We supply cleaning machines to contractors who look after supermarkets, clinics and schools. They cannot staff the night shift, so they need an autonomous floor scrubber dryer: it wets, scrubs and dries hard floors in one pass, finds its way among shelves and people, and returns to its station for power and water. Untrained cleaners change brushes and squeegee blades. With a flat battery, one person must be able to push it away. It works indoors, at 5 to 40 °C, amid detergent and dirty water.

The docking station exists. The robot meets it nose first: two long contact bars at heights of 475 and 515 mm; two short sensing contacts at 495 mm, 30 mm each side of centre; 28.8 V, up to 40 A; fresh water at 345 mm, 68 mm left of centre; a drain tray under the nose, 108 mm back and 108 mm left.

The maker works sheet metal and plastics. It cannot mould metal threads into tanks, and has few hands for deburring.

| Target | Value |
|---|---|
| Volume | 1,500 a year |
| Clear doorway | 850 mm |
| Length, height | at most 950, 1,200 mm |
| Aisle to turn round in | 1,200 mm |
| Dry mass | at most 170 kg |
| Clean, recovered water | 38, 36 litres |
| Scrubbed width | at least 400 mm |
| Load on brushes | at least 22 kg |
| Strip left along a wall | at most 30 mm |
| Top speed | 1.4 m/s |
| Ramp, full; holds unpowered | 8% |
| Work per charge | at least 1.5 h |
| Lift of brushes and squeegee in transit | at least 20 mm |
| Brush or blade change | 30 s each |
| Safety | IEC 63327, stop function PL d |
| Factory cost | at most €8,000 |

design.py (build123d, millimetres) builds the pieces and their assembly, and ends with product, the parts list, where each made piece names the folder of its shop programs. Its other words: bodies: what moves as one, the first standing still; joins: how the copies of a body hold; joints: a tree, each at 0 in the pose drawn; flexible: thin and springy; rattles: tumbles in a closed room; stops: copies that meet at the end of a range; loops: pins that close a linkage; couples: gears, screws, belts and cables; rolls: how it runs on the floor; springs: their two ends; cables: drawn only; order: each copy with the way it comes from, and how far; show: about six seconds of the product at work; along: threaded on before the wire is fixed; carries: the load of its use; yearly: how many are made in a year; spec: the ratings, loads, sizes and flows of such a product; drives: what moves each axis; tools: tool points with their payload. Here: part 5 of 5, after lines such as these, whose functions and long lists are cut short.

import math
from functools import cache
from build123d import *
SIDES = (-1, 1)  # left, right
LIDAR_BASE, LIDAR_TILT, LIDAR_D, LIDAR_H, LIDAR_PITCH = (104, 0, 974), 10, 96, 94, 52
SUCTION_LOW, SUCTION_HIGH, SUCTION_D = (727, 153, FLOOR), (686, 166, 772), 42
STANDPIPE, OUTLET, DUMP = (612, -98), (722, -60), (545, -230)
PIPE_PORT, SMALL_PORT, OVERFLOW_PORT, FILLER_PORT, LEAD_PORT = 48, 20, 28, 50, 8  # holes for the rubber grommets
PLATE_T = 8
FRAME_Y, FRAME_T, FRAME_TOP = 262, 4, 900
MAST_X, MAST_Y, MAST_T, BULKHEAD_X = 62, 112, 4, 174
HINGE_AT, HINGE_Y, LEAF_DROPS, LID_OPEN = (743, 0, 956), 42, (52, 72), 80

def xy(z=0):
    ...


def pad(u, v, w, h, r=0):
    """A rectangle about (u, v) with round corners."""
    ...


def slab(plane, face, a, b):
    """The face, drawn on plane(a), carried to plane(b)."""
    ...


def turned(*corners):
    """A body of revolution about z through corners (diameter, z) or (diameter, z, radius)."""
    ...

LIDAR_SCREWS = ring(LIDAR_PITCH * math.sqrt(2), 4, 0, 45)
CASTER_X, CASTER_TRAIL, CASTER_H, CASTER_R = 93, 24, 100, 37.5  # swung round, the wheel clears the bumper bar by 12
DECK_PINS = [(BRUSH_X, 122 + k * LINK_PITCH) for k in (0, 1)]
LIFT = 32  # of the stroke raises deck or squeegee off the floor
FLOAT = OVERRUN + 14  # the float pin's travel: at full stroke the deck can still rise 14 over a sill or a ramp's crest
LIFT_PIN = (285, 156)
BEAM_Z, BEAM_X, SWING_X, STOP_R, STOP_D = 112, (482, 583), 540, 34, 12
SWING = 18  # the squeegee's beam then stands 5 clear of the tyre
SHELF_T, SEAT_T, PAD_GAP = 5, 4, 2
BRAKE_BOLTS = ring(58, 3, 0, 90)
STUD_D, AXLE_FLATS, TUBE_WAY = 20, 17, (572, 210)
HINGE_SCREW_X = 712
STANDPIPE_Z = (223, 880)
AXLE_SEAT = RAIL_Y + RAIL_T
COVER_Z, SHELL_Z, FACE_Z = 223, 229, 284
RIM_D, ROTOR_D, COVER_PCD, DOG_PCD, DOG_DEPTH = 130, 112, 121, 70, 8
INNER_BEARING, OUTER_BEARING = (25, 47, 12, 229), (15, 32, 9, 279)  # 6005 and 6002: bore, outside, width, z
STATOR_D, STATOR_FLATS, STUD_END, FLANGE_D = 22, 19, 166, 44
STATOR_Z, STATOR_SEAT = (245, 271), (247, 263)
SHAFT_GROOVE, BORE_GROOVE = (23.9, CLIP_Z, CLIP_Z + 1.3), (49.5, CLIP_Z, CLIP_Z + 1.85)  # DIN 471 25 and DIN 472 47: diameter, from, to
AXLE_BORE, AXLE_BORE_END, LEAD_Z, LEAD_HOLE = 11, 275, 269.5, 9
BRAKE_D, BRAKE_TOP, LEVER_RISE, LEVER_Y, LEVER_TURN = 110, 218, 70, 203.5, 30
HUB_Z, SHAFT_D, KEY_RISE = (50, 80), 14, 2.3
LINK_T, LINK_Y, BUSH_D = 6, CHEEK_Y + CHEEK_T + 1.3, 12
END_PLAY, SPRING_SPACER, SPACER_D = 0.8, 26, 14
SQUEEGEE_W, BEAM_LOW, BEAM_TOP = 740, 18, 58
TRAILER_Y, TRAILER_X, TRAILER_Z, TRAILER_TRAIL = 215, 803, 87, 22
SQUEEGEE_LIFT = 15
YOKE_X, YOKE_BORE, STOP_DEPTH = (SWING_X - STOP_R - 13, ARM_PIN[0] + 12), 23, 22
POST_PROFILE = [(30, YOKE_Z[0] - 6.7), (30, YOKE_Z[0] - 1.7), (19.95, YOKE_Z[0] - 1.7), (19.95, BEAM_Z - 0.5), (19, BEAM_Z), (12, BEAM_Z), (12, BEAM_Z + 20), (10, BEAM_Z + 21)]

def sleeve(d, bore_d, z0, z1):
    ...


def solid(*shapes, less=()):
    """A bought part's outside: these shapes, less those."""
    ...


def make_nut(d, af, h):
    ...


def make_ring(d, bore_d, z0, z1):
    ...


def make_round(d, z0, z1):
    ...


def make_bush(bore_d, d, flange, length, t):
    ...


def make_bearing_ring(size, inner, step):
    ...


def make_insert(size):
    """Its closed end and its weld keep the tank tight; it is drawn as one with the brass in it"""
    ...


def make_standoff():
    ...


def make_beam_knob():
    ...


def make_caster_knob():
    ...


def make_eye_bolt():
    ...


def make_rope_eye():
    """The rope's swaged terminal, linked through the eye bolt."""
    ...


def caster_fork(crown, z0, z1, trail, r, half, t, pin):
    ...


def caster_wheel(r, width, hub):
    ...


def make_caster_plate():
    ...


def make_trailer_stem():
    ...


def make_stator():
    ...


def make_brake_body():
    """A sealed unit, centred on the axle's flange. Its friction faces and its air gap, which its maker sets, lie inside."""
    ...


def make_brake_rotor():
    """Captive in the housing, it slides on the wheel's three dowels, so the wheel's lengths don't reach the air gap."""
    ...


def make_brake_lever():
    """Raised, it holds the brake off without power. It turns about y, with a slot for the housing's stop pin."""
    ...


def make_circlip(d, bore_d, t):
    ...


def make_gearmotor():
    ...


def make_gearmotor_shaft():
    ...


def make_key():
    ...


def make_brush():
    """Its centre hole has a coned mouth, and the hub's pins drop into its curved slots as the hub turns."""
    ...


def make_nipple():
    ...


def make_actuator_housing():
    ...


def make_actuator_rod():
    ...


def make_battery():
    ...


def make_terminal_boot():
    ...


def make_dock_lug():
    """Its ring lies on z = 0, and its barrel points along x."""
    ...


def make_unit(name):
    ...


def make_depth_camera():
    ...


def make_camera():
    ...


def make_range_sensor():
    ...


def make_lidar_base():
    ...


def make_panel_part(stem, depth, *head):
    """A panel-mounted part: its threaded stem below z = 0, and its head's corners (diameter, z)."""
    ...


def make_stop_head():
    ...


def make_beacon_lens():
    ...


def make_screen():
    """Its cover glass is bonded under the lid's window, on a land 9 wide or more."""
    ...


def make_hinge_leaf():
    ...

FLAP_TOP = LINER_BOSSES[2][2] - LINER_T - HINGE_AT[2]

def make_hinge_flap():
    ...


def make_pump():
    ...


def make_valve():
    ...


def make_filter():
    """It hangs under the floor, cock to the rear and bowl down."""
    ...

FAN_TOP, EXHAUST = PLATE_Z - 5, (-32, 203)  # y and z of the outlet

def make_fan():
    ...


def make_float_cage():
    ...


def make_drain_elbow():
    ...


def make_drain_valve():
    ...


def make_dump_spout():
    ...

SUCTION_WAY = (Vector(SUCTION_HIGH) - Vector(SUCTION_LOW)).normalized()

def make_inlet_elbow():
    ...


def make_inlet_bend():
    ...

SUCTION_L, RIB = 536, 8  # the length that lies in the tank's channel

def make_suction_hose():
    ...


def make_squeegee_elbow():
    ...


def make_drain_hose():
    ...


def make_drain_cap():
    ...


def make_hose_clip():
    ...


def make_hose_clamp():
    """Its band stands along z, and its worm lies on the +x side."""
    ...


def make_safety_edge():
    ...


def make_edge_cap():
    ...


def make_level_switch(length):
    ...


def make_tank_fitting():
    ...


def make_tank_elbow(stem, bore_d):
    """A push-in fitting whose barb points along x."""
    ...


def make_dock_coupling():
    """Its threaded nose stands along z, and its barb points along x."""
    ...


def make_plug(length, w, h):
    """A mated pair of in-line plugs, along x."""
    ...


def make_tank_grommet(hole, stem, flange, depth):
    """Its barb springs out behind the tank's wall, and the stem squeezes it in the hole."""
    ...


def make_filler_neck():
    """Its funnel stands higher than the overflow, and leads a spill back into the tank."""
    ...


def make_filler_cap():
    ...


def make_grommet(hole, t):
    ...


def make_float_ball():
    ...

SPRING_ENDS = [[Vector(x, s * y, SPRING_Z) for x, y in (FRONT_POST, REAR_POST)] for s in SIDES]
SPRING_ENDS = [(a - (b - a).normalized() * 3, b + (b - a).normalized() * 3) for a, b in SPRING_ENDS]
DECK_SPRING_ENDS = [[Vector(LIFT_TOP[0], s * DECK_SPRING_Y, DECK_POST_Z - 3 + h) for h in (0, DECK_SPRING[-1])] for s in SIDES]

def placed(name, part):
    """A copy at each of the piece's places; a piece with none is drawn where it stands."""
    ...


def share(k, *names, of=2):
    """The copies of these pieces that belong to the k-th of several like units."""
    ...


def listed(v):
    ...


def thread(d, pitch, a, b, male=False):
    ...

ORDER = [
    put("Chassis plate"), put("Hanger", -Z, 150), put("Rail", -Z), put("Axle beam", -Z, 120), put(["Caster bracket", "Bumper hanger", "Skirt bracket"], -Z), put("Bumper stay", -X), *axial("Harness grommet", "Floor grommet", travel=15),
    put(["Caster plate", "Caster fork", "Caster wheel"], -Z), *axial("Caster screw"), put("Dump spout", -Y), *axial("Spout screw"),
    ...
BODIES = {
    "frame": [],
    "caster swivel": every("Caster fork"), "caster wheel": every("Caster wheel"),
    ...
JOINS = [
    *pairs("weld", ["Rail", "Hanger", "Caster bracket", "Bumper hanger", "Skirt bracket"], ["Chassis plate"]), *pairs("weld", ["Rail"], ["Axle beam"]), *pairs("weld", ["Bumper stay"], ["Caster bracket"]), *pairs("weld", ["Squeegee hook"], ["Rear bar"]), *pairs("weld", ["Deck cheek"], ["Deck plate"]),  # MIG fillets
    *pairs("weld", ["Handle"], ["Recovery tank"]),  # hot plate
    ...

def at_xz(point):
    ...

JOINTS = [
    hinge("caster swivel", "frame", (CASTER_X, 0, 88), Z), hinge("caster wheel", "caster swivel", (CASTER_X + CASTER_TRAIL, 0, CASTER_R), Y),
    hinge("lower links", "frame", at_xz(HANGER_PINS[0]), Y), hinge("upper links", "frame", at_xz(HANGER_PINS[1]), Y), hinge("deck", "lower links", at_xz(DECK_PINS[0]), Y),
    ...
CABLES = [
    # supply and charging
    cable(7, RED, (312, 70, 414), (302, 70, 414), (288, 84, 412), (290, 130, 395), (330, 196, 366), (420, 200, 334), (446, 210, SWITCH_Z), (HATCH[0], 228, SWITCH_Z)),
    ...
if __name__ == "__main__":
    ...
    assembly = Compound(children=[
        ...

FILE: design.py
        *placed("Hatch magnet", make_round(12, 0, 3)),  # Hatch magnet
        *placed("Bearing inner", make_bearing_ring(INNER_BEARING, True, 32)),  # Bearing inner
        *placed("Bearing outer", make_bearing_ring(INNER_BEARING, False, 32)),  # Bearing outer
        *placed("Nose bearing inner", make_bearing_ring(OUTER_BEARING, True, 20.4)),  # Nose bearing inner
        *placed("Nose bearing outer", make_bearing_ring(OUTER_BEARING, False, 20.4)),  # Nose bearing outer
        *placed("Shaft circlip", make_circlip(30, SHAFT_GROOVE[0], 1.2)),  # Shaft circlip
        *placed("Bore circlip", make_circlip(BORE_GROOVE[0], 42, 1.75)),  # Bore circlip
        *placed("Hub washer", make_ring(20, 5.3, 0, 1.2)),  # Hub washer
        *placed("Tank washer", make_ring(24, 8.4, 0, 2)),  # Tank washer
        *placed("Tie washer", make_ring(24, 8.4, 0, 2)),  # Tie washer
        *placed("Solution washer", make_ring(15, 5.3, 0, 2)),  # Solution washer
        *placed("Roller washer", make_ring(24, 12.2, 0, 1.8)),  # Roller washer
        *placed("Key", make_key()),  # Key
        *placed("Insert", make_insert(5)),  # Insert
        *placed("Large insert", make_insert(8)),  # Large insert
        *placed("Board standoff", make_standoff()),  # Board standoff
        *placed("Skirt spacer", make_ring(16, 4, 0, 4.5)),  # Skirt spacer
        *placed("Fan mount", make_ring(16, 5, 0, 5)),  # Fan mount
        *placed("Link bush", make_bush(10, BUSH_D, 18, LINK_T, 1)),  # Link bush
        *placed("Yoke bush", make_bush(20, YOKE_BORE, 30, 15, 1.5)),  # Yoke bush
        *placed("Actuator spacer", make_ring(16, 10.2, 0, 27)),  # Actuator spacer
        *placed("Spring spacer", solid(sleeve(SPACER_D, 10.2, 0, SPRING_SPACER), sleeve(24, 10.2, SPRING_SPACER - 2, SPRING_SPACER))),  # Spring spacer
        *placed("Battery pad", solid(slab(xy, pad(0, 0, 60, 40), 0, PAD_GAP + 1))),  # Battery pad
        *placed("Terminal boot", make_terminal_boot()),  # Terminal boot
        *placed("Dock lug", make_dock_lug()),  # Dock lug
        *placed("Rope eye", make_rope_eye()),  # Rope eye
        *placed("Cable seal", solid(turned((9, 2), (15, 2), (15, 0), (AXLE_BORE + 0.4, 0), (AXLE_BORE + 0.4, -10), (9, -10)))),  # Cable seal
        *placed("Lead sleeve", make_ring(LEAD_HOLE + 0.3, 7.6, 0, 6)),  # Lead sleeve
        *placed("Beam knob", make_beam_knob()),  # Beam knob
        *placed("Trailer knob", make_caster_knob()),  # Trailer knob
        *placed("Eye bolt", make_eye_bolt()),  # Eye bolt
        *placed("Caster plate", make_caster_plate()),  # Caster plate
        *placed("Caster fork", caster_fork(54, 84.2, 92.8, CASTER_TRAIL, CASTER_R, 16, 2.5, 12)),  # Caster fork
        *placed("Caster wheel", caster_wheel(CASTER_R, 25, 15.8)),  # Caster wheel
        *placed("Trailer stem", make_trailer_stem()),  # Trailer stem
        *placed("Trailer fork", caster_fork(32, 53.2, 60.8, TRAILER_TRAIL, 25, 10, 2, 8)),  # Trailer fork
        *placed("Trailer wheel", caster_wheel(25, 18, 9.8)),  # Trailer wheel
        *placed("Stator", make_stator()),  # Stator
        *placed("Magnet ring", make_ring(ROTOR_D - 0.06, 102, STATOR_Z[0] - 1, STATOR_Z[1] + 1)),  # Magnet ring
        *placed("Encoder", make_ring(62, 26.4, STATOR_SEAT[0] - 1.6, STATOR_SEAT[0])),  # Encoder
        *placed("Encoder ring", make_ring(64, 58.06, 239.5, 244.5)),  # Encoder ring
        *placed("Shaft seal", make_ring(40.3, 30, COVER_Z + 0.5, COVER_Z + 5.5)),  # Shaft seal
        *placed("Brake", make_brake_body()),  # Brake
        *placed("Brake rotor", make_brake_rotor()),  # Brake rotor
        *placed("Brake lever", make_brake_lever()),  # Brake lever
        *placed("Gearmotor", make_gearmotor()),  # Gearmotor
        *placed("Gearmotor shaft", make_gearmotor_shaft()),  # Gearmotor shaft
        *placed("Brush", make_brush()),  # Brush
        *placed("Nipple", make_nipple()),  # Nipple
        *placed("Actuator", make_actuator_housing()),  # Actuator
        *placed("Actuator rod", make_actuator_rod()),  # Actuator rod
        *placed("Battery", make_battery()),  # Battery
        *placed("Computer", make_unit("Computer")),  # Computer
        *placed("Servo drive", make_unit("Servo drive")),  # Servo drive
        *placed("Contactor", make_unit("Contactor")),  # Contactor
        *placed("Fuse block", make_unit("Fuse block")),  # Fuse block
        *placed("Converter", make_unit("Converter")),  # Converter
        *placed("Radio", make_unit("Radio")),  # Radio
        *placed("Speaker", make_unit("Speaker")),  # Speaker
        *placed("Inertial unit", make_unit("Inertial unit")),  # Inertial unit
        *placed("Safety relay", make_unit("Safety relay")),  # Safety relay
        *placed("Depth camera", make_depth_camera()),  # Depth camera
        *placed("Camera", make_camera()),  # Camera
        *placed("Range sensor", make_range_sensor()),  # Range sensor
        *placed("Lidar base", make_lidar_base()),  # Lidar base
        *placed("Lidar window", make_round(LIDAR_D - 1, 15, LIDAR_H - 12)),  # Lidar window
        *placed("Lidar cap", make_round(LIDAR_D, LIDAR_H - 12, LIDAR_H)),  # Lidar cap
        *placed("Beacon base", make_panel_part(22, 22, (67, 0), (67, 2), (58, 5), (30, 5), (30, 30))),  # Beacon base
        *placed("Beacon lens", make_beacon_lens()),  # Beacon lens
        *placed("Stop button", make_panel_part(22, 42, (27, 0), (27, 3), (22, 3), (22, 8))),  # Stop button
        *placed("Stop head", make_stop_head()),  # Stop head
        *placed("Lid nut", make_nut(22, 27, 5)),  # Lid nut
        *placed("Button", make_panel_part(19, 26, (23, 0), (22, 1.5), (16, 1.5), (16, 2))),  # Button
        *placed("Button nut", make_nut(19, 22, 3)),  # Button nut
        *placed("Handle button", make_panel_part(12, 16, (15, 0), (14, 2), (9, 2), (9, 5))),  # Handle button
        *placed("Screen", make_screen()),  # Screen
        *placed("Charge socket", make_panel_part(24, 26, (32, 0), (32, 14), (24, 16))),  # Charge socket
        *placed("Main switch", make_panel_part(24, 34, (32, 0), (32, 6), (20, 8), (18, 18))),  # Main switch
        *placed("Panel nut", make_nut(24, 29, 5)),  # Panel nut
        *placed("Hinge leaf", make_hinge_leaf()),  # Hinge leaf
        *placed("Hinge flap", make_hinge_flap()),  # Hinge flap
        *placed("Pump", make_pump()),  # Pump
        *placed("Solenoid valve", make_valve()),  # Solenoid valve
        *placed("Filter", make_filter()),  # Filter
        *placed("Fan", make_fan()),  # Fan
        *placed("Fan gasket", solid(turned((39, STANDPIPE_Z[0]), (46.8, STANDPIPE_Z[0]), (46.8, FAN_TOP), (54, FAN_TOP), (54, FAN_TOP + 2), (39, FAN_TOP + 2)))),  # Fan gasket
        *placed("Muffler", solid(turned((37.5, 0), (54, 0), (54, 64), (30, 64), (30, 20), (37.5, 20)))),  # Muffler
        *placed("Pipe grommet", make_tank_grommet(PIPE_PORT, 40, 3, 10)),  # Pipe grommet
        *placed("Port grommet", make_tank_grommet(SMALL_PORT, 12, 2, 9)),  # Port grommet
        *placed("Handle grommet", make_tank_grommet(LEAD_PORT, 4.2, 2, 9)),  # Handle grommet
        *placed("Overflow grommet", make_tank_grommet(OVERFLOW_PORT, 20, 2, 9)),  # Overflow grommet
        *placed("Float cage", make_float_cage()),  # Float cage
        *placed("Float ball", make_float_ball()),  # Float ball
        *placed("Drain valve", make_drain_valve()),  # Drain valve
        *placed("Drain elbow", make_drain_elbow()),  # Drain elbow
        *placed("Dump spout", make_dump_spout()),  # Dump spout
        *placed("Level switch", make_level_switch(60)),  # Level switch
        *placed("Full switch", make_level_switch(32)),  # Full switch
        *placed("Filler cap", make_filler_cap()),  # Filler cap
        *placed("Filler neck", make_filler_neck()),  # Filler neck
        *placed("Tank fitting", make_tank_fitting()),  # Tank fitting
        *placed("Fill elbow", make_tank_elbow(12, 4)),  # Fill elbow
        *placed("Overflow elbow", make_tank_elbow(20, 15)),  # Overflow elbow
        *placed("Dock coupling", make_dock_coupling()),  # Dock coupling
        *placed("Coupling nut", make_nut(14, 17, 4)),  # Coupling nut
        *placed("Inlet elbow", make_inlet_elbow()),  # Inlet elbow
        *placed("Inlet bend", make_inlet_bend()),  # Inlet bend
        *placed("Squeegee elbow", make_squeegee_elbow()),  # Squeegee elbow
        *placed("Suction hose", make_suction_hose()),  # Suction hose
        *placed("Drain hose", make_drain_hose()),  # Drain hose
        *placed("Drain cap", make_drain_cap()),  # Drain cap
        *placed("Hose clip", make_hose_clip()),  # Hose clip
        *placed("Hose clamp", make_hose_clamp()),  # Hose clamp
        *placed("Harness grommet", make_grommet(52, PLATE_T)),  # Harness grommet
        *placed("Floor grommet", make_grommet(34, PLATE_T)),  # Floor grommet
        *placed("Bulkhead grommet", make_grommet(34, FRAME_T)),  # Bulkhead grommet
        *placed("Mast grommet", make_grommet(16, MAST_T)),  # Mast grommet
        *placed("Lid plug", make_plug(30, 44, 12)),  # Lid plug
        *placed("Wheel plug", make_round(16, -28, 28)),  # Wheel plug
        *placed("Lead plug", make_plug(26, 10, 7)),  # Lead plug
        *placed("Safety edge", make_safety_edge()),  # Safety edge
        *placed("Edge cap", make_edge_cap()),  # Edge cap
    ])

product = {
    "name": "Autonomous floor scrubber dryer",
    "yearly": 1500,
    # Machine screws are set with threadlocker, which is not listed as a join
    "pieces": {
        "Chassis plate": {"folder": "chassis_plate", "material": "mild steel S235", "finish": "#1c1c1e paint"},
        "Rail": {"folder": "rail", "material": "mild steel S235", "finish": "#1c1c1e paint"},
        "Axle beam": {"folder": "axle_beam", "material": "mild steel S235", "finish": "#1c1c1e paint"},
        "Caster bracket": {"folder": "caster_bracket", "material": "mild steel S235", "finish": "#1c1c1e paint"},
        "Hanger": {"folder": "hanger", "material": "mild steel S235", "finish": "#1c1c1e paint"},
        "Bumper hanger": {"folder": "bumper_hanger", "material": "mild steel S235", "finish": "#1c1c1e paint"},
        "Skirt bracket": {"folder": "skirt_bracket", "material": "mild steel S235", "finish": "#1c1c1e paint"},
        "Rear bar": {"folder": "rear_bar", "material": "mild steel S235", "finish": "#3c3d40 paint"},
        "Squeegee hook": {"folder": "squeegee_hook", "material": "mild steel S235", "finish": "#3c3d40 paint"},
        "Bumper bar": {"folder": "bumper_bar", "material": "steel C45", "finish": "#1c1c1e paint"},
        "Bumper stay": {"folder": "bumper_stay", "material": "mild steel S235", "finish": "#1c1c1e paint"},
        "Left frame": {"folder": "left_frame", "material": "mild steel S235", "finish": "#1c1c1e paint"},
        "Right frame": {"folder": "right_frame", "material": "mild steel S235", "finish": "#1c1c1e paint"},
        "Bulkhead": {"folder": "bulkhead", "material": "mild steel S235", "finish": "#1c1c1e paint"},
        "Mast": {"folder": "mast", "material": "mild steel S235", "finish": "#1c1c1e paint"},
        "Water duct": {"folder": "water_duct", "material": "aluminium 5052-H32", "finish": "aluminium"},
        "Shelf": {"folder": "shelf", "material": "mild steel S235", "finish": "#1c1c1e paint"},
        "Battery tray": {"folder": "battery_tray", "material": "mild steel S235", "finish": "#1c1c1e paint"},
        "Battery strap": {"folder": "battery_strap", "material": "mild steel S235", "finish": "#1c1c1e paint"},
        "Lidar seat": {"folder": "lidar_seat", "material": "mild steel S235", "finish": "#1c1c1e paint"},
        "Low camera bridge": {"folder": "low_camera_bridge", "material": "mild steel S235", "finish": "#1c1c1e paint"},
        "High camera bridge": {"folder": "high_camera_bridge", "material": "mild steel S235", "finish": "#1c1c1e paint"},
        "Recovery tank": {"folder": "recovery_tank", "material": "HDPE", "finish": "#3c3d40 plastic"},
        "Handle": {"folder": "handle", "material": "HDPE", "finish": "#3c3d40 plastic"},
        "Solution tank": {"folder": "solution_tank", "material": "HDPE", "finish": "#e4e4dc plastic"},
        "Standpipe": {"folder": "standpipe", "material": "PVC", "finish": "grey plastic"},
        "Debris basket": {"folder": "debris_basket", "material": "PP", "finish": "#d8c020 plastic"},
        "Front panel": {"folder": "front_panel", "material": "ABS", "finish": "#2e2f31 plastic"},
        "Left shell": {"folder": "left_shell", "material": "ABS", "finish": "#4a4c52 paint"},
        "Right shell": {"folder": "right_shell", "material": "ABS", "finish": "#4a4c52 paint"},
        "Left panel": {"folder": "left_panel", "material": "ABS", "finish": "#3c3d40 plastic"},
        "Right panel": {"folder": "right_panel", "material": "ABS", "finish": "#3c3d40 plastic"},
        "Hatch": {"folder": "hatch", "material": "ABS", "finish": "#3c3d40 plastic"},
        "Front skirt": {"folder": "front_skirt", "material": "ABS", "finish": "#3c3d40 plastic"},
        "Left skirt": {"folder": "left_skirt", "material": "ABS", "finish": "#3c3d40 plastic"},
        "Right skirt": {"folder": "right_skirt", "material": "ABS", "finish": "#3c3d40 plastic"},
        "Rear panel": {"folder": "rear_panel", "material": "ABS", "finish": "#3c3d40 plastic"},
        "Cowl": {"folder": "cowl", "material": "ABS", "finish": "#4a4c52 paint"},
        "Lid": {"folder": "lid", "material": "ABS", "finish": "#3c3d40 plastic"},
        "Grip": {"folder": "grip", "material": "ABS", "finish": "#e8e8e8 plastic"},
        "Side pod": {"folder": "side_pod", "material": "ABS", "finish": "#2e2f31 plastic"},
        "Front pod": {"folder": "front_pod", "material": "ABS", "finish": "#2e2f31 plastic"},
        "Front hood": {"folder": "front_hood", "material": "ABS", "finish": "#2e2f31 plastic"},
        "Rear pod": {"folder": "rear_pod", "material": "ABS", "finish": "#2e2f31 plastic"},
        "Window": {"folder": "window", "material": "acrylic", "finish": "#222428 plastic"},
        "Front lens": {"folder": "front_lens", "material": "PC", "finish": "#20e0e8 plastic"},
        "Rear lens": {"folder": "rear_lens", "material": "PC", "finish": "#20e0e8 plastic"},
        "Contact block": {"folder": "contact_block", "material": "PC-ABS V0", "finish": "black plastic"},
        "Long contact": {"folder": "long_contact", "material": "brass C260", "finish": "nickel"},
        "Short contact": {"folder": "short_contact", "material": "brass C260", "finish": "nickel"},
        "Control board": {"folder": "control_board", "material": "FR4", "finish": "green"},
        "Lamp board": {"folder": "lamp_board", "material": "FR4", "finish": "white"},
        "Lid liner": {"folder": "lid_liner", "material": "aluminium 5052-H32", "finish": "aluminium"},
        "Lid gasket": {"folder": "lid_gasket", "material": "foam", "finish": "black rubber"},
        "Wheel axle": {"folder": "wheel_axle", "material": "alloy steel 42CrMo4", "finish": "zinc steel", "threads": [thread(STUD_D, 1.5, (0, 0, STUD_END), (0, 0, AXLE_SEAT - 5), True)]},
        "Wheel shell": {"folder": "wheel_shell", "material": "aluminium 6061-T6", "finish": "aluminium"},
        "Wheel cover": {"folder": "wheel_cover", "material": "aluminium 6061-T6", "finish": "aluminium"},
        "Tyre": {"folder": "tyre", "material": "rubber NBR", "finish": "#2c2c2c rubber"},
        "Shroud": {"folder": "shroud", "material": "ABS", "finish": "#1c1c1e plastic"},
        "Splash skirt": {"folder": "splash_skirt", "material": "rubber EPDM", "finish": "black rubber"},
        "Deck plate": {"folder": "deck_plate", "material": "mild steel S235", "finish": "#1c1c1e paint"},
        "Deck cheek": {"folder": "deck_cheek", "material": "mild steel S235", "finish": "#1c1c1e paint"},
        "Lift link": {"folder": "lift_link", "material": "mild steel S235", "finish": "zinc steel"},

        "Link pin": {"folder": "link_pin", "material": "stainless steel 304", "finish": "stainless steel"},
        "Float pin": {"folder": "float_pin", "material": "stainless steel 304", "finish": "stainless steel"},
        "Actuator pin": {"folder": "actuator_pin", "material": "stainless steel 304", "finish": "stainless steel"},
        "Arm pin": {"folder": "arm_pin", "material": "stainless steel 303", "finish": "stainless steel"},
        "Pulley pin": {"folder": "pulley_pin", "material": "stainless steel 303", "finish": "stainless steel"},
        "Brush hub": {"folder": "brush_hub", "material": "aluminium 6061-T6", "finish": "aluminium"},
        "Side blade": {"folder": "side_blade", "material": "rubber NR", "finish": "#b02420 rubber"},
        "Blade guard": {"folder": "blade_guard", "material": "mild steel S235", "finish": "#303032 paint"},
        "Squeegee beam": {"folder": "squeegee_beam", "material": "aluminium A380", "finish": "#a8a8a8 paint"},
        "Rear blade": {"folder": "rear_blade", "material": "rubber NR", "finish": "#b02420 rubber"},
        "Front blade": {"folder": "front_blade", "material": "rubber NR", "finish": "#b02420 rubber"},
        "Rear band": {"folder": "rear_band", "material": "stainless steel 304", "finish": "stainless steel"},
        "Front band": {"folder": "front_band", "material": "stainless steel 304", "finish": "stainless steel"},
        "Trailer bracket": {"folder": "trailer_bracket", "material": "stainless steel 304", "finish": "stainless steel"},
        "Tip roller": {"folder": "tip_roller", "material": "acetal (POM)", "finish": "#b8b8b8 plastic"},
        "Roller sleeve": {"folder": "roller_sleeve", "material": "stainless steel 303", "finish": "stainless steel"},
        "Squeegee arm": {"folder": "squeegee_arm", "material": "mild steel S235", "finish": "#1c1c1e paint"},
        "Yoke": {"folder": "yoke", "material": "aluminium 6061-T6", "finish": "black"},
        "Swing post": {"folder": "swing_post", "material": "stainless steel 303", "finish": "stainless steel", "threads": [thread(12, 1.75, (0, 0, BEAM_Z + 3), (0, 0, POST_PROFILE[-1][1]), True)]},
        "Pulley": {"folder": "pulley", "material": "acetal (POM)", "finish": "white plastic"},
        "Left winch cheek": {"folder": "left_winch_cheek", "material": "mild steel S235", "finish": "#1c1c1e paint"},
        "Right winch cheek": {"folder": "right_winch_cheek", "material": "mild steel S235", "finish": "#1c1c1e paint"},
        "Centring spring": {"folder": "centring_spring", "material": "stainless steel 304", "finish": "stainless steel"},
        "Deck spring": {"folder": "deck_spring", "material": "stainless steel 304", "finish": "stainless steel"},
        "Frame screw": {"bought": "ISO7380 M6x12", "finish": "stainless steel"},
        "Shelf screw": {"bought": "ISO7380 M5x10", "finish": "stainless steel"},
        "Mast screw": {"bought": "flanged button head screw ISO 7380-2 M4 x 8", "material": "stainless steel", "finish": "stainless steel", "grams": 1.6, "threads": [thread(4, 0.7, (0, 0, 0), (0, 0, -8), True)]},
        "Duct screw": {"bought": "flanged button head screw ISO 7380-2 M4 x 8", "material": "stainless steel", "finish": "stainless steel", "grams": 1.6, "threads": [thread(4, 0.7, (0, 0, 0), (0, 0, -8), True)]},
        "Nose screw": {"bought": "flanged button head screw ISO 7380-2 M4 x 8", "material": "stainless steel", "finish": "stainless steel", "grams": 1.6, "threads": [thread(4, 0.7, (0, 0, 0), (0, 0, -8), True)]},
        "Valve screw": {"bought": "ISO4762 M5x10", "finish": "stainless steel"},
        "Filter screw": {"bought": "ISO4762 M5x10", "finish": "stainless steel"},
        "Spout screw": {"bought": "ISO4762 M5x10", "finish": "stainless steel"},
        "Deck anchor": {"bought": "ISO4762 M6x35", "finish": "stainless steel"},
        "Strap screw": {"bought": "ISO7380 M6x12", "finish": "stainless steel"},
        "Tank screw": {"bought": "ISO4762 M8x20", "finish": "stainless steel"},
        "Tie screw": {"bought": "ISO4762 M8x16", "finish": "stainless steel"},
        "Solution screw": {"bought": "ISO4762 M5x16", "finish": "stainless steel"},
        "Caster screw": {"bought": "ISO4762 M8x12", "finish": "stainless steel"},
        "Fan screw": {"bought": "ISO4762 M5x16", "finish": "stainless steel"},
        "Winch screw": {"bought": "ISO7380 M6x10", "finish": "stainless steel"},
        "Tail screw": {"bought": "ISO7380 M6x10", "finish": "stainless steel"},
        "Actuator screw": {"bought": "ISO7380 M5x10", "finish": "stainless steel"},
        "Wet screw": {"bought": "ISO4762 M5x10", "finish": "stainless steel"},
        "Skirt screw": {"bought": "flanged button head screw ISO 7380-2 M4 x 12", "material": "stainless steel", "finish": "blackened steel", "grams": 1.6, "threads": [thread(4, 0.7, (0, 0, 0), (0, 0, -12), True)]},
        "Rear bar screw": {"bought": "ISO7380 M4x12", "finish": "blackened steel"},
        "Shell screw": {"bought": "flanged button head screw ISO 7380-2 M4 x 8", "material": "stainless steel", "finish": "stainless steel", "grams": 1.6, "threads": [thread(4, 0.7, (0, 0, 0), (0, 0, -8), True)]},
        "Side screw": {"bought": "flanged button head screw ISO 7380-2 M4 x 8", "material": "stainless steel", "finish": "blackened steel", "grams": 1.6, "threads": [thread(4, 0.7, (0, 0, 0), (0, 0, -8), True)]},
        "Front screw": {"bought": "flanged button head screw ISO 7380-2 M4 x 8", "material": "stainless steel", "finish": "blackened steel", "grams": 1.6, "threads": [thread(4, 0.7, (0, 0, 0), (0, 0, -8), True)]},
        "Rear screw": {"bought": "ISO7380 M5x12", "finish": "blackened steel"},
        "Cowl screw": {"bought": "flanged button head screw ISO 7380-2 M4 x 8", "material": "stainless steel", "finish": "stainless steel", "grams": 1.6, "threads": [thread(4, 0.7, (0, 0, 0), (0, 0, -8), True)]},
        "Seat screw": {"bought": "flanged button head screw ISO 7380-2 M4 x 8", "material": "stainless steel", "finish": "stainless steel", "grams": 1.6, "threads": [thread(4, 0.7, (0, 0, 0), (0, 0, -8), True)]},
        "Lidar screw": {"bought": "ISO4762 M5x14", "finish": "stainless steel"},
        "Contact block screw": {"bought": "TAPPING 4.2x16", "finish": "stainless steel"},
        "Pod screw": {"bought": "TAPPING 4.2x13", "finish": "stainless steel"},
        "Liner screw": {"bought": "TAPPING 4.2x13", "finish": "stainless steel"},
        "Grip screw": {"bought": "TAPPING 4.2x16", "finish": "stainless steel"},
        "Bridge screw": {"bought": "ISO7380 M4x6", "finish": "stainless steel"},
        "Camera screw": {"bought": "ISO7380 M4x6", "finish": "stainless steel"},
        "Strip screw": {"bought": "ISO7380 M4x8", "finish": "stainless steel"},
        "Lug screw": {"bought": "locking button head screw with serrated flange M4 x 6", "material": "stainless steel", "finish": "stainless steel", "grams": 1.4, "threads": [thread(4, 0.7, (0, 0, 0), (0, 0, -6), True)]},
        "Unit screw": {"bought": "ISO7380 M4x8", "finish": "stainless steel"},
        "Board screw": {"bought": "ISO7380 M3x6", "finish": "stainless steel"},
        "Bumper screw": {"bought": "ISO7380 M5x16", "finish": "blackened steel"},
        "Leaf screw": {"bought": "ISO7380 M5x8", "finish": "stainless steel"},
        "Hinge screw": {"bought": "ISO7380 M5x12", "finish": "stainless steel"},
        "Clip screw": {"bought": "ISO7380 M5x12", "finish": "stainless steel"},
        "Cover screw": {"bought": "ISO4762 M4x14", "finish": "stainless steel"},
        "Brake screw": {"bought": "ISO4762 M4x14", "finish": "stainless steel"},
        "Motor screw": {"bought": "ISO4762 M6x14", "finish": "stainless steel"},
        "Shroud screw": {"bought": "ISO7380 M5x8", "finish": "stainless steel"},
        "Guard screw": {"bought": "ISO7380 M4x16", "finish": "blackened steel"},
        "Band screw": {"bought": "ISO7380 M4x10", "finish": "stainless steel"},
        "Trailer screw": {"bought": "ISO7380 M6x12", "finish": "stainless steel"},
        "Roller screw": {"bought": "ISO7380 M6x30", "finish": "stainless steel"},
        "Hub screw": {"bought": "ISO4762 M5x12", "finish": "stainless steel"},
        "Front anchor": {"bought": "ISO4762 M6x65", "finish": "stainless steel"},
        "Rear anchor": {"bought": "ISO4762 M6x30", "finish": "stainless steel"},
        "Blade screw": {"bought": "ISO10642 M4x12"},
        "Cover ring": {"bought": "ORING 109x2"},
        "Rear bar nut": {"bought": "ISO10511 M4"},
        "Guard nut": {"bought": "ISO10511 M4"},
        "Axle nut": {"bought": "ISO4032 M20x1.5"},
        "Axle washer": {"bought": "ISO7089 M20"},
        "Swing nut": {"bought": "ISO7040 M12"},
        "Anchor nut": {"bought": "ISO4032 M6"},
        "Trailer nut": {"bought": "ISO4032 M8"},
        "Clip": {"bought": "DIN6799 8"},
        "Drive pin": {"bought": "ISO2338 8x20"},
        "Stop pin": {"bought": "ISO2338 12x30"},
        "Brake dog": {"bought": "ISO2338 6x14"},
        "Hub magnet": {"bought": "MAGNET 15x4"},
        "Hatch magnet": {"bought": "MAGNET 12x3"},
        "Bearing inner": {"bought": "BEARING 6005"},
        "Bearing outer": {"bought": "BEARING 6005"},
        "Nose bearing inner": {"bought": "BEARING 6002"},
        "Nose bearing outer": {"bought": "BEARING 6002"},
        "Shaft circlip": {"bought": "shaft circlip DIN 471 25 x 1.2, groove 23.9 x 1.3", "material": "spring steel", "finish": "blackened steel", "grams": 2, "flexible": True},
        "Bore circlip": {"bought": "bore circlip DIN 472 47 x 1.75, groove 49.5 x 1.85", "material": "spring steel", "finish": "blackened steel", "grams": 6.5, "flexible": True},
        "Hub washer": {"bought": "large washer 5.3 x 20 x 1.2", "material": "stainless steel", "finish": "stainless steel", "grams": 3},
        "Tank washer": {"bought": "large washer ISO 7093 8.4 x 24 x 2", "material": "stainless steel", "finish": "stainless steel", "grams": 6},
        "Tie washer": {"bought": "large washer ISO 7093 8.4 x 24 x 2", "material": "stainless steel", "finish": "stainless steel", "grams": 6},
        "Solution washer": {"bought": "heavy washer DIN 7349 5.3 x 15 x 2", "material": "stainless steel", "finish": "stainless steel", "grams": 2.4},
        "Roller washer": {"bought": "nylon washer 12.2 x 24 x 1.8", "material": "nylon", "finish": "white plastic", "grams": 1},
        "Key": {"bought": "parallel key DIN 6885 B 5 x 5 x 20", "material": "steel", "finish": "steel", "grams": 4},
        "Insert": {"bought": "blind spin-weld boss 15 x 15 with moulded-in brass insert M5", "material": "HDPE", "finish": "#303030 plastic", "grams": 5, "threads": [thread(5, 0.8, (0, 0, 0), (0, 0, -11))]},
        "Large insert": {"bought": "blind spin-weld boss 22 x 19 with moulded-in brass insert M8", "material": "HDPE", "finish": "#303030 plastic", "grams": 14, "threads": [thread(8, 1.25, (0, 0, 0), (0, 0, -15))]},
        "Board standoff": {"bought": "hexagon standoff M3 x 10, male and female", "material": "brass", "finish": "brass", "grams": 2, "threads": [thread(3, 0.5, (0, 0, 0), (0, 0, -5), True), thread(3, 0.5, (0, 0, 10), (0, 0, 3))]},
        "Skirt spacer": {"bought": "rubber washer 4 x 16 x 4.5", "material": "rubber EPDM", "finish": "black rubber", "grams": 1},
        "Fan mount": {"bought": "rubber washer 5 x 16 x 5", "material": "rubber NR", "finish": "black rubber", "grams": 1},
        "Link bush": {"bought": "flanged polymer bush 10 x 12 x 7", "material": "acetal", "finish": "#d8cc90 plastic", "grams": 1},
        "Yoke bush": {"bought": "flanged polymer bush 20 x 23 x 16.5", "material": "acetal", "finish": "#d8cc90 plastic", "grams": 3},
        "Actuator spacer": {"bought": "spacer sleeve 10.2 x 16 x 27", "material": "nylon", "finish": "white plastic", "grams": 4},
        "Spring spacer": {"bought": "flanged spacer sleeve 10.2 x 14 x 26, flange 24", "material": "stainless steel", "finish": "stainless steel", "grams": 20},
        "Battery pad": {"bought": "self-adhesive foam pad 60 x 40 x 3", "material": "foam", "finish": "black rubber", "grams": 2},
        "Terminal boot": {"bought": "rubber boot for a battery terminal", "material": "rubber EPDM", "finish": "red rubber", "grams": 5},
        "Dock lug": {"bought": "crimp ring terminal DIN 46234 4-6, M4, 6 mm2, 48 A", "material": "copper, tinned", "finish": "tin", "grams": 1.3},
        "Rope eye": {"bought": "swaged eye terminal for 2.5 mm wire rope", "material": "stainless steel", "finish": "blackened steel", "grams": 7},
        "Cable seal": {"bought": "rubber cable seal for 9 mm cable in an 11 mm bore", "material": "rubber NBR", "finish": "black rubber", "grams": 1},
        "Lead sleeve": {"bought": "rubber grommet sleeve 7.6 x 9.3 x 6", "material": "silicone rubber", "finish": "black rubber", "grams": 0.2},
        "Beam knob": {"bought": "star knob 44, stud M8 x 14", "material": "nylon and steel", "finish": "black plastic", "grams": 35, "threads": [thread(8, 1.25, (0, 0, 0), (0, 0, -14), True)]},
        "Trailer knob": {"bought": "star knob 34, tapped M8", "material": "nylon and brass", "finish": "black plastic", "grams": 18, "threads": [thread(8, 1.25, (0, 0, 0), (0, 0, 16))]},
        "Eye bolt": {"bought": "eye bolt M6 x 9", "material": "stainless steel", "finish": "stainless steel", "grams": 14, "threads": [thread(6, 1, (0, 0, 0), (0, 0, -9), True)]},
        "Caster plate": {"bought": "plate castor, polyurethane wheel 75 x 25 on ball bearings, 100 high, 100 kg", "material": "steel", "finish": "zinc steel", "grams": 153},
        "Caster fork": {"bought": "plate castor, polyurethane wheel 75 x 25 on ball bearings, 100 high, 100 kg", "material": "steel", "finish": "#38383a paint", "grams": 194},
        "Caster wheel": {"bought": "plate castor, polyurethane wheel 75 x 25 on ball bearings, 100 high, 100 kg", "material": "polyurethane on nylon", "finish": "black rubber", "grams": 110},
        "Trailer stem": {"bought": "swivel castor, stem M8 x 35, 50 x 18, 40 kg", "material": "steel", "finish": "zinc steel", "grams": 50, "threads": [thread(8, 1.25, (0, 0, 70), (0, 0, TRAILER_Z + 16), True)]},
        "Trailer fork": {"bought": "swivel castor, stem M8 x 35, 50 x 18, 40 kg", "material": "steel", "finish": "zinc steel", "grams": 60},
        "Trailer wheel": {"bought": "swivel castor, stem M8 x 35, 50 x 18, 40 kg", "material": "nylon", "finish": "#b8b8b8 plastic", "grams": 35},
        "Stator": {"bought": "wound stator 101 x 26 of a hub servo motor, 24 V 200 W, 10 N m, 180 rpm", "material": "steel and copper", "finish": "copper", "grams": 1500},
        "Magnet ring": {"bought": "rotor magnet ring 112 x 102 x 28 of a hub servo motor, 30 poles", "material": "steel and neodymium", "finish": "steel", "grams": 370},
        "Encoder": {"bought": "magnetic encoder read head 5 V, 4096 counts, with Hall and temperature sensors", "material": "FR4", "finish": "green", "grams": 10},
        "Encoder ring": {"bought": "encoder ring magnet 64 x 58 x 5", "material": "ferrite", "finish": "dark grey", "grams": 15},
        "Shaft seal": {"bought": "shaft seal 30 x 40 x 5", "material": "rubber NBR", "finish": "black rubber", "grams": 5},
        "Brake": {"bought": "sealed spring-applied power-off brake IP66, 24 V 14 W, 18 N m, 110 x 24, with latching hand release and its switch", "material": "steel", "finish": "zinc steel", "grams": 1100, "threads": [thread(4, 0.7, (u, v, AXLE_SEAT), (u, v, AXLE_SEAT + 9)) for u, v, _ in BRAKE_BOLTS]},
        "Brake rotor": {"bought": "sealed spring-applied power-off brake IP66, 24 V 14 W, 18 N m, 110 x 24, with latching hand release and its switch", "material": "stainless steel", "finish": "stainless steel", "grams": 340},
        "Brake lever": {"bought": "sealed spring-applied power-off brake IP66, 24 V 14 W, 18 N m, 110 x 24, with latching hand release and its switch", "material": "steel", "finish": "red paint", "grams": 70},
        "Gearmotor": {"bought": "brushless planetary gear motor 24 V 150 W, 11:1, 270 rpm, 5 N m, sealed, driver built in, with speed input and alarm output", "material": "steel and aluminium", "finish": "black paint", "grams": 3300},
        "Gearmotor shaft": {"bought": "brushless planetary gear motor 24 V 150 W, 11:1, 270 rpm, 5 N m, sealed, driver built in, with speed input and alarm output", "material": "steel", "finish": "steel", "grams": 110, "threads": [thread(5, 0.8, (0, 0, HUB_Z[0] + 0.5), (0, 0, HUB_Z[0] + 14))]},
        "Brush": {"bought": "disc brush 224 (9 inch), nylon bristles, steel insert", "material": "polypropylene, nylon and steel", "finish": "#303030 plastic", "grams": 900},
        "Nipple": {"bought": "hose nipple M8, 6 mm tube", "material": "brass", "finish": "brass", "grams": 8, "threads": [thread(8, 1.25, (0, 0, 0), (0, 0, -8), True)]},
        "Actuator": {"bought": "electric linear actuator 24 V 2 A, 500 N, 10 mm/s, stroke 50, self-locking, with end switches and 10k position potentiometer", "material": "aluminium and steel", "finish": "#505254 paint", "grams": 750, "threads": [thread(5, 0.8, (x, s * 22, 29), (x, s * 13, 29)) for x in (0, -38) for s in SIDES]},
        "Actuator rod": {"bought": "electric linear actuator 24 V 2 A, 500 N, 10 mm/s, stroke 50, self-locking, with end switches and 10k position potentiometer", "material": "hard-chromed steel", "finish": "chrome", "grams": 200},
        "Battery": {"bought": "LiFePO4 battery 24 V (25.6 V) 70 Ah with protection circuit and thermistor", "material": "steel case", "finish": "#24447c paint", "grams": 18000},
        "Computer": {"bought": "fanless AI computer 12 V 30 W, 32 TOPS", "material": "aluminium", "finish": "black paint", "grams": 1700},
        "Servo drive": {"bought": "two-channel servo drive 24 V, 15 A rated and 30 A peak a channel, CAN, two-channel safe torque off", "material": "aluminium", "finish": "aluminium", "grams": 650},
        "Contactor": {"bought": "DC contactor 24 V coil, 100 A, with mirror contact", "material": "nylon and copper", "finish": "black plastic", "grams": 320},
        "Fuse block": {"bought": "fuse block 24 V with 80 A main fuse, four live and five switched fused branches, return bar and two-pole 40 A dock relay", "material": "nylon and copper", "finish": "#802020 plastic", "grams": 380},
        "Converter": {"bought": "DC-DC converter 24 V to 12 V 10 A", "material": "aluminium", "finish": "aluminium", "grams": 320},
        "Radio": {"bought": "4G, Wi-Fi and LoRa radio module 12 V 5 W with aerials", "material": "plastic", "finish": "black plastic", "grams": 140},
        "Speaker": {"bought": "boxed speaker 8 ohm 5 W", "material": "plastic", "finish": "black plastic", "grams": 110},
        "Inertial unit": {"bought": "inertial measuring unit 5 V, CAN", "material": "aluminium", "finish": "red paint", "grams": 35},
        "Safety relay": {"bought": "safety relay 24 V 3 W, PL d, for a two-channel stop button and an 8k2 edge, monitored reset, feedback loop, 6 A contacts", "material": "nylon and copper", "finish": "#e0c020 plastic", "grams": 260},
        "Depth camera": {"bought": "stereo depth camera 90 x 25 x 25, USB 5 V", "material": "aluminium and glass", "finish": "black paint", "grams": 75, "threads": [thread(4, 0.7, (25, s * 14, 0), (19, s * 14, 0)) for s in SIDES]},
        "Camera": {"bought": "wide-angle camera module 5 V", "material": "aluminium and glass", "finish": "#101828 paint", "grams": 15},
        "Range sensor": {"bought": "time-of-flight depth sensor 5 V, 90 x 12", "material": "plastic and glass", "finish": "#101014 plastic", "grams": 20},
        "Lidar base": {"bought": "lidar, 32 beams, 150 m, 12 V 10 W", "material": "aluminium", "finish": "aluminium", "grams": 350, "threads": [thread(5, 0.8, p, (*p[:2], 10)) for p in LIDAR_SCREWS]},
        "Lidar window": {"bought": "lidar, 32 beams, 150 m, 12 V 10 W", "material": "polycarbonate", "finish": "#0c0c0e plastic", "grams": 400},
        "Lidar cap": {"bought": "lidar, 32 beams, 150 m, 12 V 10 W", "material": "aluminium", "finish": "aluminium", "grams": 100},
        "Beacon base": {"bought": "amber signal beacon with LEDs, 24 V 2 W, 22 mm hole", "material": "plastic", "finish": "#303032 plastic", "grams": 40, "threads": [thread(22, 1.5, (0, 0, 0), (0, 0, -20), True)]},
        "Beacon lens": {"bought": "amber signal beacon with LEDs, 24 V 2 W, 22 mm hole", "material": "polycarbonate", "finish": "#f0a040 plastic", "grams": 20},
        "Stop button": {"bought": "emergency stop with red mushroom head 32, turn to release, two NC contacts 24 V 10 A, 22 mm hole", "material": "steel and nylon", "finish": "chrome", "grams": 55, "threads": [thread(22, 1.5, (0, 0, 0), (0, 0, -20), True)]},
        "Stop head": {"bought": "emergency stop with red mushroom head 32, turn to release, two NC contacts 24 V 10 A, 22 mm hole", "material": "nylon", "finish": "#e01818 plastic", "grams": 8},
        "Lid nut": {"bought": "panel nut M22 x 1.5", "material": "nylon", "finish": "black plastic", "grams": 3, "threads": [thread(22, 1.5, (0, 0, 0), (0, 0, 5))]},
        "Button": {"bought": "sealed push button 19 mm, 24 V, two separate NO contacts", "material": "stainless steel", "finish": "stainless steel", "grams": 22, "threads": [thread(19, 1, (0, 0, 0), (0, 0, -16), True)]},
        "Button nut": {"bought": "panel nut M19 x 1", "material": "brass", "finish": "nickel", "grams": 4, "threads": [thread(19, 1, (0, 0, 0), (0, 0, 3))]},
        "Handle button": {"bought": "sealed push button M12 x 1, 24 V", "material": "brass", "finish": "brass", "grams": 8, "threads": [thread(12, 1, (0, 0, 0), (0, 0, -16), True)]},
        "Screen": {"bought": "10.1 inch touch screen module 229 x 149, 12 V 6 W, bonded cover glass", "material": "glass", "finish": "#181a1e plastic", "grams": 520},
        "Charge socket": {"bought": "charging socket 29 V 40 A with shrouded contacts, pilot contact and cap, 24 mm hole", "material": "nylon and brass", "finish": "#c8a018 plastic", "grams": 45, "threads": [thread(24, 1.5, (0, 0, 0), (0, 0, -14), True)]},
        "Main switch": {"bought": "battery isolator switch 24 V 100 A, 24 mm hole", "material": "nylon and copper", "finish": "red plastic", "grams": 90, "threads": [thread(24, 1.5, (0, 0, 0), (0, 0, -14), True)]},
        "Panel nut": {"bought": "panel nut M24 x 1.5", "material": "nylon", "finish": "black plastic", "grams": 3, "threads": [thread(24, 1.5, (0, 0, 0), (0, 0, 5))]},
        "Hinge leaf": {"bought": "torque hinge 46 wide, 6 N m, stop at 80 degrees", "material": "zinc", "finish": "black paint", "grams": 60},
        "Hinge flap": {"bought": "torque hinge 46 wide, 6 N m, stop at 80 degrees", "material": "zinc", "finish": "black paint", "grams": 55, "threads": [thread(5, 0.8, (HINGE_SCREW_X - HINGE_AT[0], s * 14, FLAP_TOP), (HINGE_SCREW_X - HINGE_AT[0], s * 14, FLAP_TOP - 5)) for s in SIDES]},
        "Pump": {"bought": "twin-outlet diaphragm metering pump 24 V 20 W, 1.5 l/min", "material": "nylon and steel", "finish": "black plastic", "grams": 620},
        "Solenoid valve": {"bought": "water solenoid valve 24 V 5 W, shut at rest", "material": "nylon and copper", "finish": "#3060a0 plastic", "grams": 150},
        "Filter": {"bought": "water strainer with bowl and shut-off cock", "material": "polypropylene", "finish": "white plastic", "grams": 130},
        "Fan": {"bought": "brushless bypass suction fan 24 V 300 W, 12 kPa, driver built in, with speed input and alarm output", "material": "aluminium and nylon", "finish": "#606264 paint", "grams": 1500},
        "Fan gasket": {"bought": "rubber inlet grommet for 40 mm pipe in a 46 mm bore", "material": "rubber EPDM", "finish": "black rubber", "grams": 6},
        "Muffler": {"bought": "foam exhaust silencer for a 40 mm outlet", "material": "foam", "finish": "dark grey rubber", "grams": 12},
        "Pipe grommet": {"bought": "barbed tank grommet for 40 mm pipe", "material": "rubber EPDM", "finish": "black rubber", "grams": 12},
        "Port grommet": {"bought": "barbed tank grommet for a 12 mm stem", "material": "rubber EPDM", "finish": "black rubber", "grams": 3},
        "Handle grommet": {"bought": "barbed tank grommet that seals on a 4 mm cable", "material": "rubber EPDM", "finish": "black rubber", "grams": 1},
        "Overflow grommet": {"bought": "barbed tank grommet for a 20 mm stem", "material": "rubber EPDM", "finish": "black rubber", "grams": 5},
        "Float cage": {"bought": "ball float shut-off with cage, 40 mm", "material": "PVC", "finish": "black plastic", "grams": 70},
        "Float ball": {"bought": "ball float shut-off with cage, 40 mm", "material": "polypropylene", "finish": "white plastic", "grams": 8, "rattles": True},
        "Drain valve": {"bought": "motorised drain valve 24 V 5 W, shut at rest, 40 mm spigot and 26 mm hose barb", "material": "PVC", "finish": "grey plastic", "grams": 330},
        "Drain elbow": {"bought": "tank outlet elbow, 40 mm spigot and 26 mm hose barb", "material": "PVC", "finish": "grey plastic", "grams": 110},
        "Dump spout": {"bought": "hose elbow 26 mm with wall bracket", "material": "PVC", "finish": "black plastic", "grams": 50},
        "Level switch": {"bought": "push-in level switch with barbed 12 mm stem, 24 V", "material": "polypropylene", "finish": "white plastic", "grams": 12},
        "Full switch": {"bought": "short push-in level switch with barbed 12 mm stem, 24 V", "material": "polypropylene", "finish": "white plastic", "grams": 9},
        "Filler cap": {"bought": "rubber filler plug for a 42 mm neck", "material": "rubber EPDM", "finish": "#2060c0 rubber", "grams": 45},
        "Filler neck": {"bought": "push-in filler neck with funnel, for a 50 mm hole", "material": "rubber EPDM", "finish": "black rubber", "grams": 35},
        "Tank fitting": {"bought": "push-in tank fitting 12 mm with hose barb", "material": "polypropylene", "finish": "white plastic", "grams": 5},
        "Fill elbow": {"bought": "push-in tank elbow 12 mm with hose barb", "material": "polypropylene", "finish": "white plastic", "grams": 6},
        "Overflow elbow": {"bought": "push-in tank elbow 20 mm with hose barb", "material": "polypropylene", "finish": "white plastic", "grams": 12},
        "Dock coupling": {"bought": "bulkhead water coupling M14 x 1 with check valve and hose elbow", "material": "acetal", "finish": "black plastic", "grams": 9, "threads": [thread(14, 1, (0, 0, 0), (0, 0, 9), True)]},
        "Coupling nut": {"bought": "panel nut M14 x 1", "material": "brass", "finish": "nickel", "grams": 4, "threads": [thread(14, 1, (0, 0, 0), (0, 0, 4))]},
        "Inlet elbow": {"bought": "hose elbow 40 mm with cuff and flange", "material": "PVC", "finish": "#141416 plastic", "grams": 90},
        "Inlet bend": {"bought": "pipe bend 40 mm with socket", "material": "PVC", "finish": "black plastic", "grams": 70},
        "Squeegee elbow": {"bought": "rubber hose elbow 38 mm with a cuff for 42 mm hose", "material": "rubber EPDM", "finish": "black rubber", "grams": 70},
        "Suction hose": {"bought": "corrugated stretch suction hose 42 x 34, polyurethane", "material": "polyurethane rubber", "finish": "#141416 rubber", "grams": 330},
        "Drain hose": {"bought": "drain hose 33 x 26", "material": "rubber EPDM", "finish": "#141416 rubber", "grams": 300},
        "Drain cap": {"bought": "drain hose cuff with cap, 33 mm", "material": "rubber EPDM", "finish": "#141416 rubber", "grams": 50},
        "Hose clip": {"bought": "spring clip for 33 mm hose", "material": "nylon", "finish": "black plastic", "grams": 6},
        "Hose clamp": {"bought": "worm-drive hose clamp DIN 3017, 25 to 40, band 9", "material": "stainless steel", "finish": "stainless steel", "grams": 19},
        "Harness grommet": {"bought": "cable grommet for a 52 mm hole in 8 mm plate", "material": "rubber EPDM", "finish": "black rubber", "grams": 5},
        "Floor grommet": {"bought": "cable grommet for a 34 mm hole in 8 mm plate", "material": "rubber EPDM", "finish": "black rubber", "grams": 3},
        "Bulkhead grommet": {"bought": "cable grommet for a 34 mm hole in 4 mm plate", "material": "rubber EPDM", "finish": "black rubber", "grams": 2},
        "Mast grommet": {"bought": "cable grommet for a 16 mm hole in 4 mm plate", "material": "rubber EPDM", "finish": "black rubber", "grams": 1},
        "Lid plug": {"bought": "pair of keyed in-line plugs, 24 poles, latching", "material": "nylon and brass", "finish": "black plastic", "grams": 18},
        "Wheel plug": {"bought": "pair of sealed keyed round in-line plugs 16 mm, 3 poles of 30 A and 10 signal poles", "material": "nylon and brass", "finish": "black plastic", "grams": 45},
        "Lead plug": {"bought": "pair of sealed keyed in-line plugs, 4 poles", "material": "nylon and brass", "finish": "black plastic", "grams": 4},
        "Safety edge": {"bought": "pressure-sensitive safety edge 18 x 17, 8k2 end resistor", "material": "rubber EPDM", "finish": "#38383a rubber", "grams": 210},
        "Edge cap": {"bought": "end cap for the safety edge", "material": "nylon", "finish": "#38383a plastic", "grams": 9},
    },
    "bodies": BODIES,
    "joins": JOINS,
    "joints": JOINTS,
    "stops": [{"joint": "lid", "at": LID_OPEN, "between": ["Hinge leaf-1", "Hinge flap-1"]}, *[{"joint": "squeegee swing", "at": s * SWING, "between": ["Stop pin-1", "Axle beam-1"]} for s in SIDES],
              *[{"joint": "deck float.slide", "at": end, "between": ["Float pin-1", "Hanger-1"]} for end in (0, FLOAT)],
              *[{"joint": name + " brake release", "at": end, "between": share(k, "Brake", "Brake lever")} for k, name in enumerate(("left", "right")) for end in (0, LEVER_TURN)]],
    "loops": [{"between": ["upper links", "deck"], "at": at_xz(DECK_PINS[1]), "axis": [0, 1, 0]}, {"between": ["deck lift", "deck"], "at": at_xz(LIFT_PIN), "axis": [0, 1, 0]}],
    "couples": [{"follows": "squeegee tilt", "drive": "squeegee lift", "ratio": SQUEEGEE_LIFT / LIFT, "cable": True}],  # the rope only pulls: below 0 it hangs slack and the squeegee stays on the floor
    "springs": [{"copy": f"Centring spring-{k + 1}", "from": ["frame", listed(a)], "to": ["squeegee tilt", listed(b)]} for k, (a, b) in enumerate(SPRING_ENDS)]
    + [{"copy": f"Deck spring-{k + 1}", "from": ["frame", listed(a)], "to": ["deck actuator", listed(b)]} for k, (a, b) in enumerate(DECK_SPRING_ENDS)],
    "rolls": {"along": [-1, 0, 0], "wheels": [["left wheel", "Tyre-1"], ["right wheel", "Tyre-2"], ["caster wheel", "Caster wheel-1"], ["left trailer wheel", "Trailer wheel-1"], ["right trailer wheel", "Trailer wheel-2"]]},
    "drives": [
        *[{"joint": name + " wheel", "by": share(k, "Stator", "Magnet ring"), "rated": 10, "peak": 20, "speed": 1070, "brake": True} for k, name in enumerate(("left", "right"))],  # 1.4 m/s
        *[{"joint": name + " brush", "by": share(k, "Gearmotor", "Gearmotor shaft"), "rated": 5, "peak": 10, "speed": 1620} for k, name in enumerate(("left", "right"))],  # 270 rpm
        *[{"joint": name + " lift", "by": share(k, "Actuator", "Actuator rod"), "rated": 500, "peak": 500, "speed": 10, "brake": True} for k, name in enumerate(("deck", "squeegee"))],  # the brake is the self-locking screw
    ],
    # Rails: battery 25.6 V, 80 A fuse, through the main switch to the fuse block (16 mm2). Its live branches feed the control board (10 A) and the
    # converter (12 V, 10 A: computer, and from it lidar, screen and radio; 5 V by USB to cameras, range sensors and inertial unit). The control board makes its own 5 V, 0.5 A.
    # The contactor feeds the switched branches: servo drive (50 A), each brush motor (15 A), fan (20 A), the lift bridges (5 A).
    # Charging: the shrouded socket has a 40 A branch of its own, and its pilot contact bars driving. The dock's strips reach the other through the two-pole dock relay,
    # which the board closes only while the dock drives the sense strips' optocoupler: off the dock, and on the hand charger, the strips are dead.
    # Wheel stators and encoders: servo drive, one cable through each hollow axle. Brush motors and fan: built-in drivers, each with a speed and alarm lead to the board.
    # Control board: two H-bridges with position inputs (deck and squeegee actuators), low-side switches (both brakes, contactor coil, dock relay, pump, the three valves,
    # lamps, beacon) and inputs (three level switches, brake levers, charger pilot, edge, lid and handle buttons). CAN links it with computer, servo drive and inertial unit.
    # The fill valve shuts at the full switch, and fan and pump stop at the recovery tank's switch.
    # Safety relay: it watches the stop button's two channels, the safety edge and the contactor's mirror contact, and stays off until Start's second contact closes its reset loop.
    # It takes the servo drive's torque off on two channels, and cuts the board's rail for contactor coil, brakes, pump and solution valve (2.6 A), which the controller reads.
    "cables": CABLES,
    # Service: the strainer and its cock hang under the floor behind the right wheel, and a lever behind each wheel frees its brake, so that the robot can be pushed.
    # The brushes drop off their magnets and slide out under the raised shroud's rubber skirt; the lowered, turning hubs pick them up again.
    # In the workshop: the control board comes out through the mast's window behind the front panel, and with both shells, the left frame and the strap off the battery slides out to the left.
    "order": ORDER,
    "show": [
        {"move": {"deck lift": LIFT, "deck float.slide": 0, "squeegee lift": LIFT}, "seconds": 0.8},
        {"move": {"roll": 200}, "seconds": 0.6},
        {"move": {"deck lift": 0, "deck float.slide": 0, "squeegee lift": 0, "left brush": 360, "right brush": 360}, "seconds": 0.7},
        {"move": {"deck lift": -6, "deck float.slide": 6, "left brush": 720, "right brush": 720}, "seconds": 0.3, "steady": True},
        {"move": {"roll": 600, "left brush": 2160, "right brush": 2160, "squeegee swing": 14}, "seconds": 1.1, "steady": True},
        {"move": {"roll": 1000, "left brush": 3600, "right brush": 3600, "squeegee swing": 0}, "seconds": 1.1, "steady": True},
        {"move": {"deck lift": 0, "deck float.slide": 0}, "seconds": 0.3},
        {"move": {"deck lift": LIFT, "deck float.slide": 0, "squeegee lift": LIFT, "lid": LID_OPEN}, "seconds": 1.2},
    ],
    "tools": [{"on": "Solution tank-1", "at": [302, 0, 689], "payload_kg": 38}],
    "carries": [{"on": ["Solution tank-1"], "newtons": 380}, {"on": ["Recovery tank-1"], "newtons": 360}],  # each tank full
    "spec": {"grams": 150000, "size": [850, SQUEEGEE_W + 9, 1075], "volts": 24,
             "flows": [{"of": "air", "bar": 0.12, "in": listed(Vector(SUCTION_HIGH) - SUCTION_WAY * (SUCTION_L - 10)), "out": [STANDPIPE[0] - 135, STANDPIPE[1] + EXHAUST[0], EXHAUST[1]], "bore": 10}]},  # the 0.12 bar is suction
}
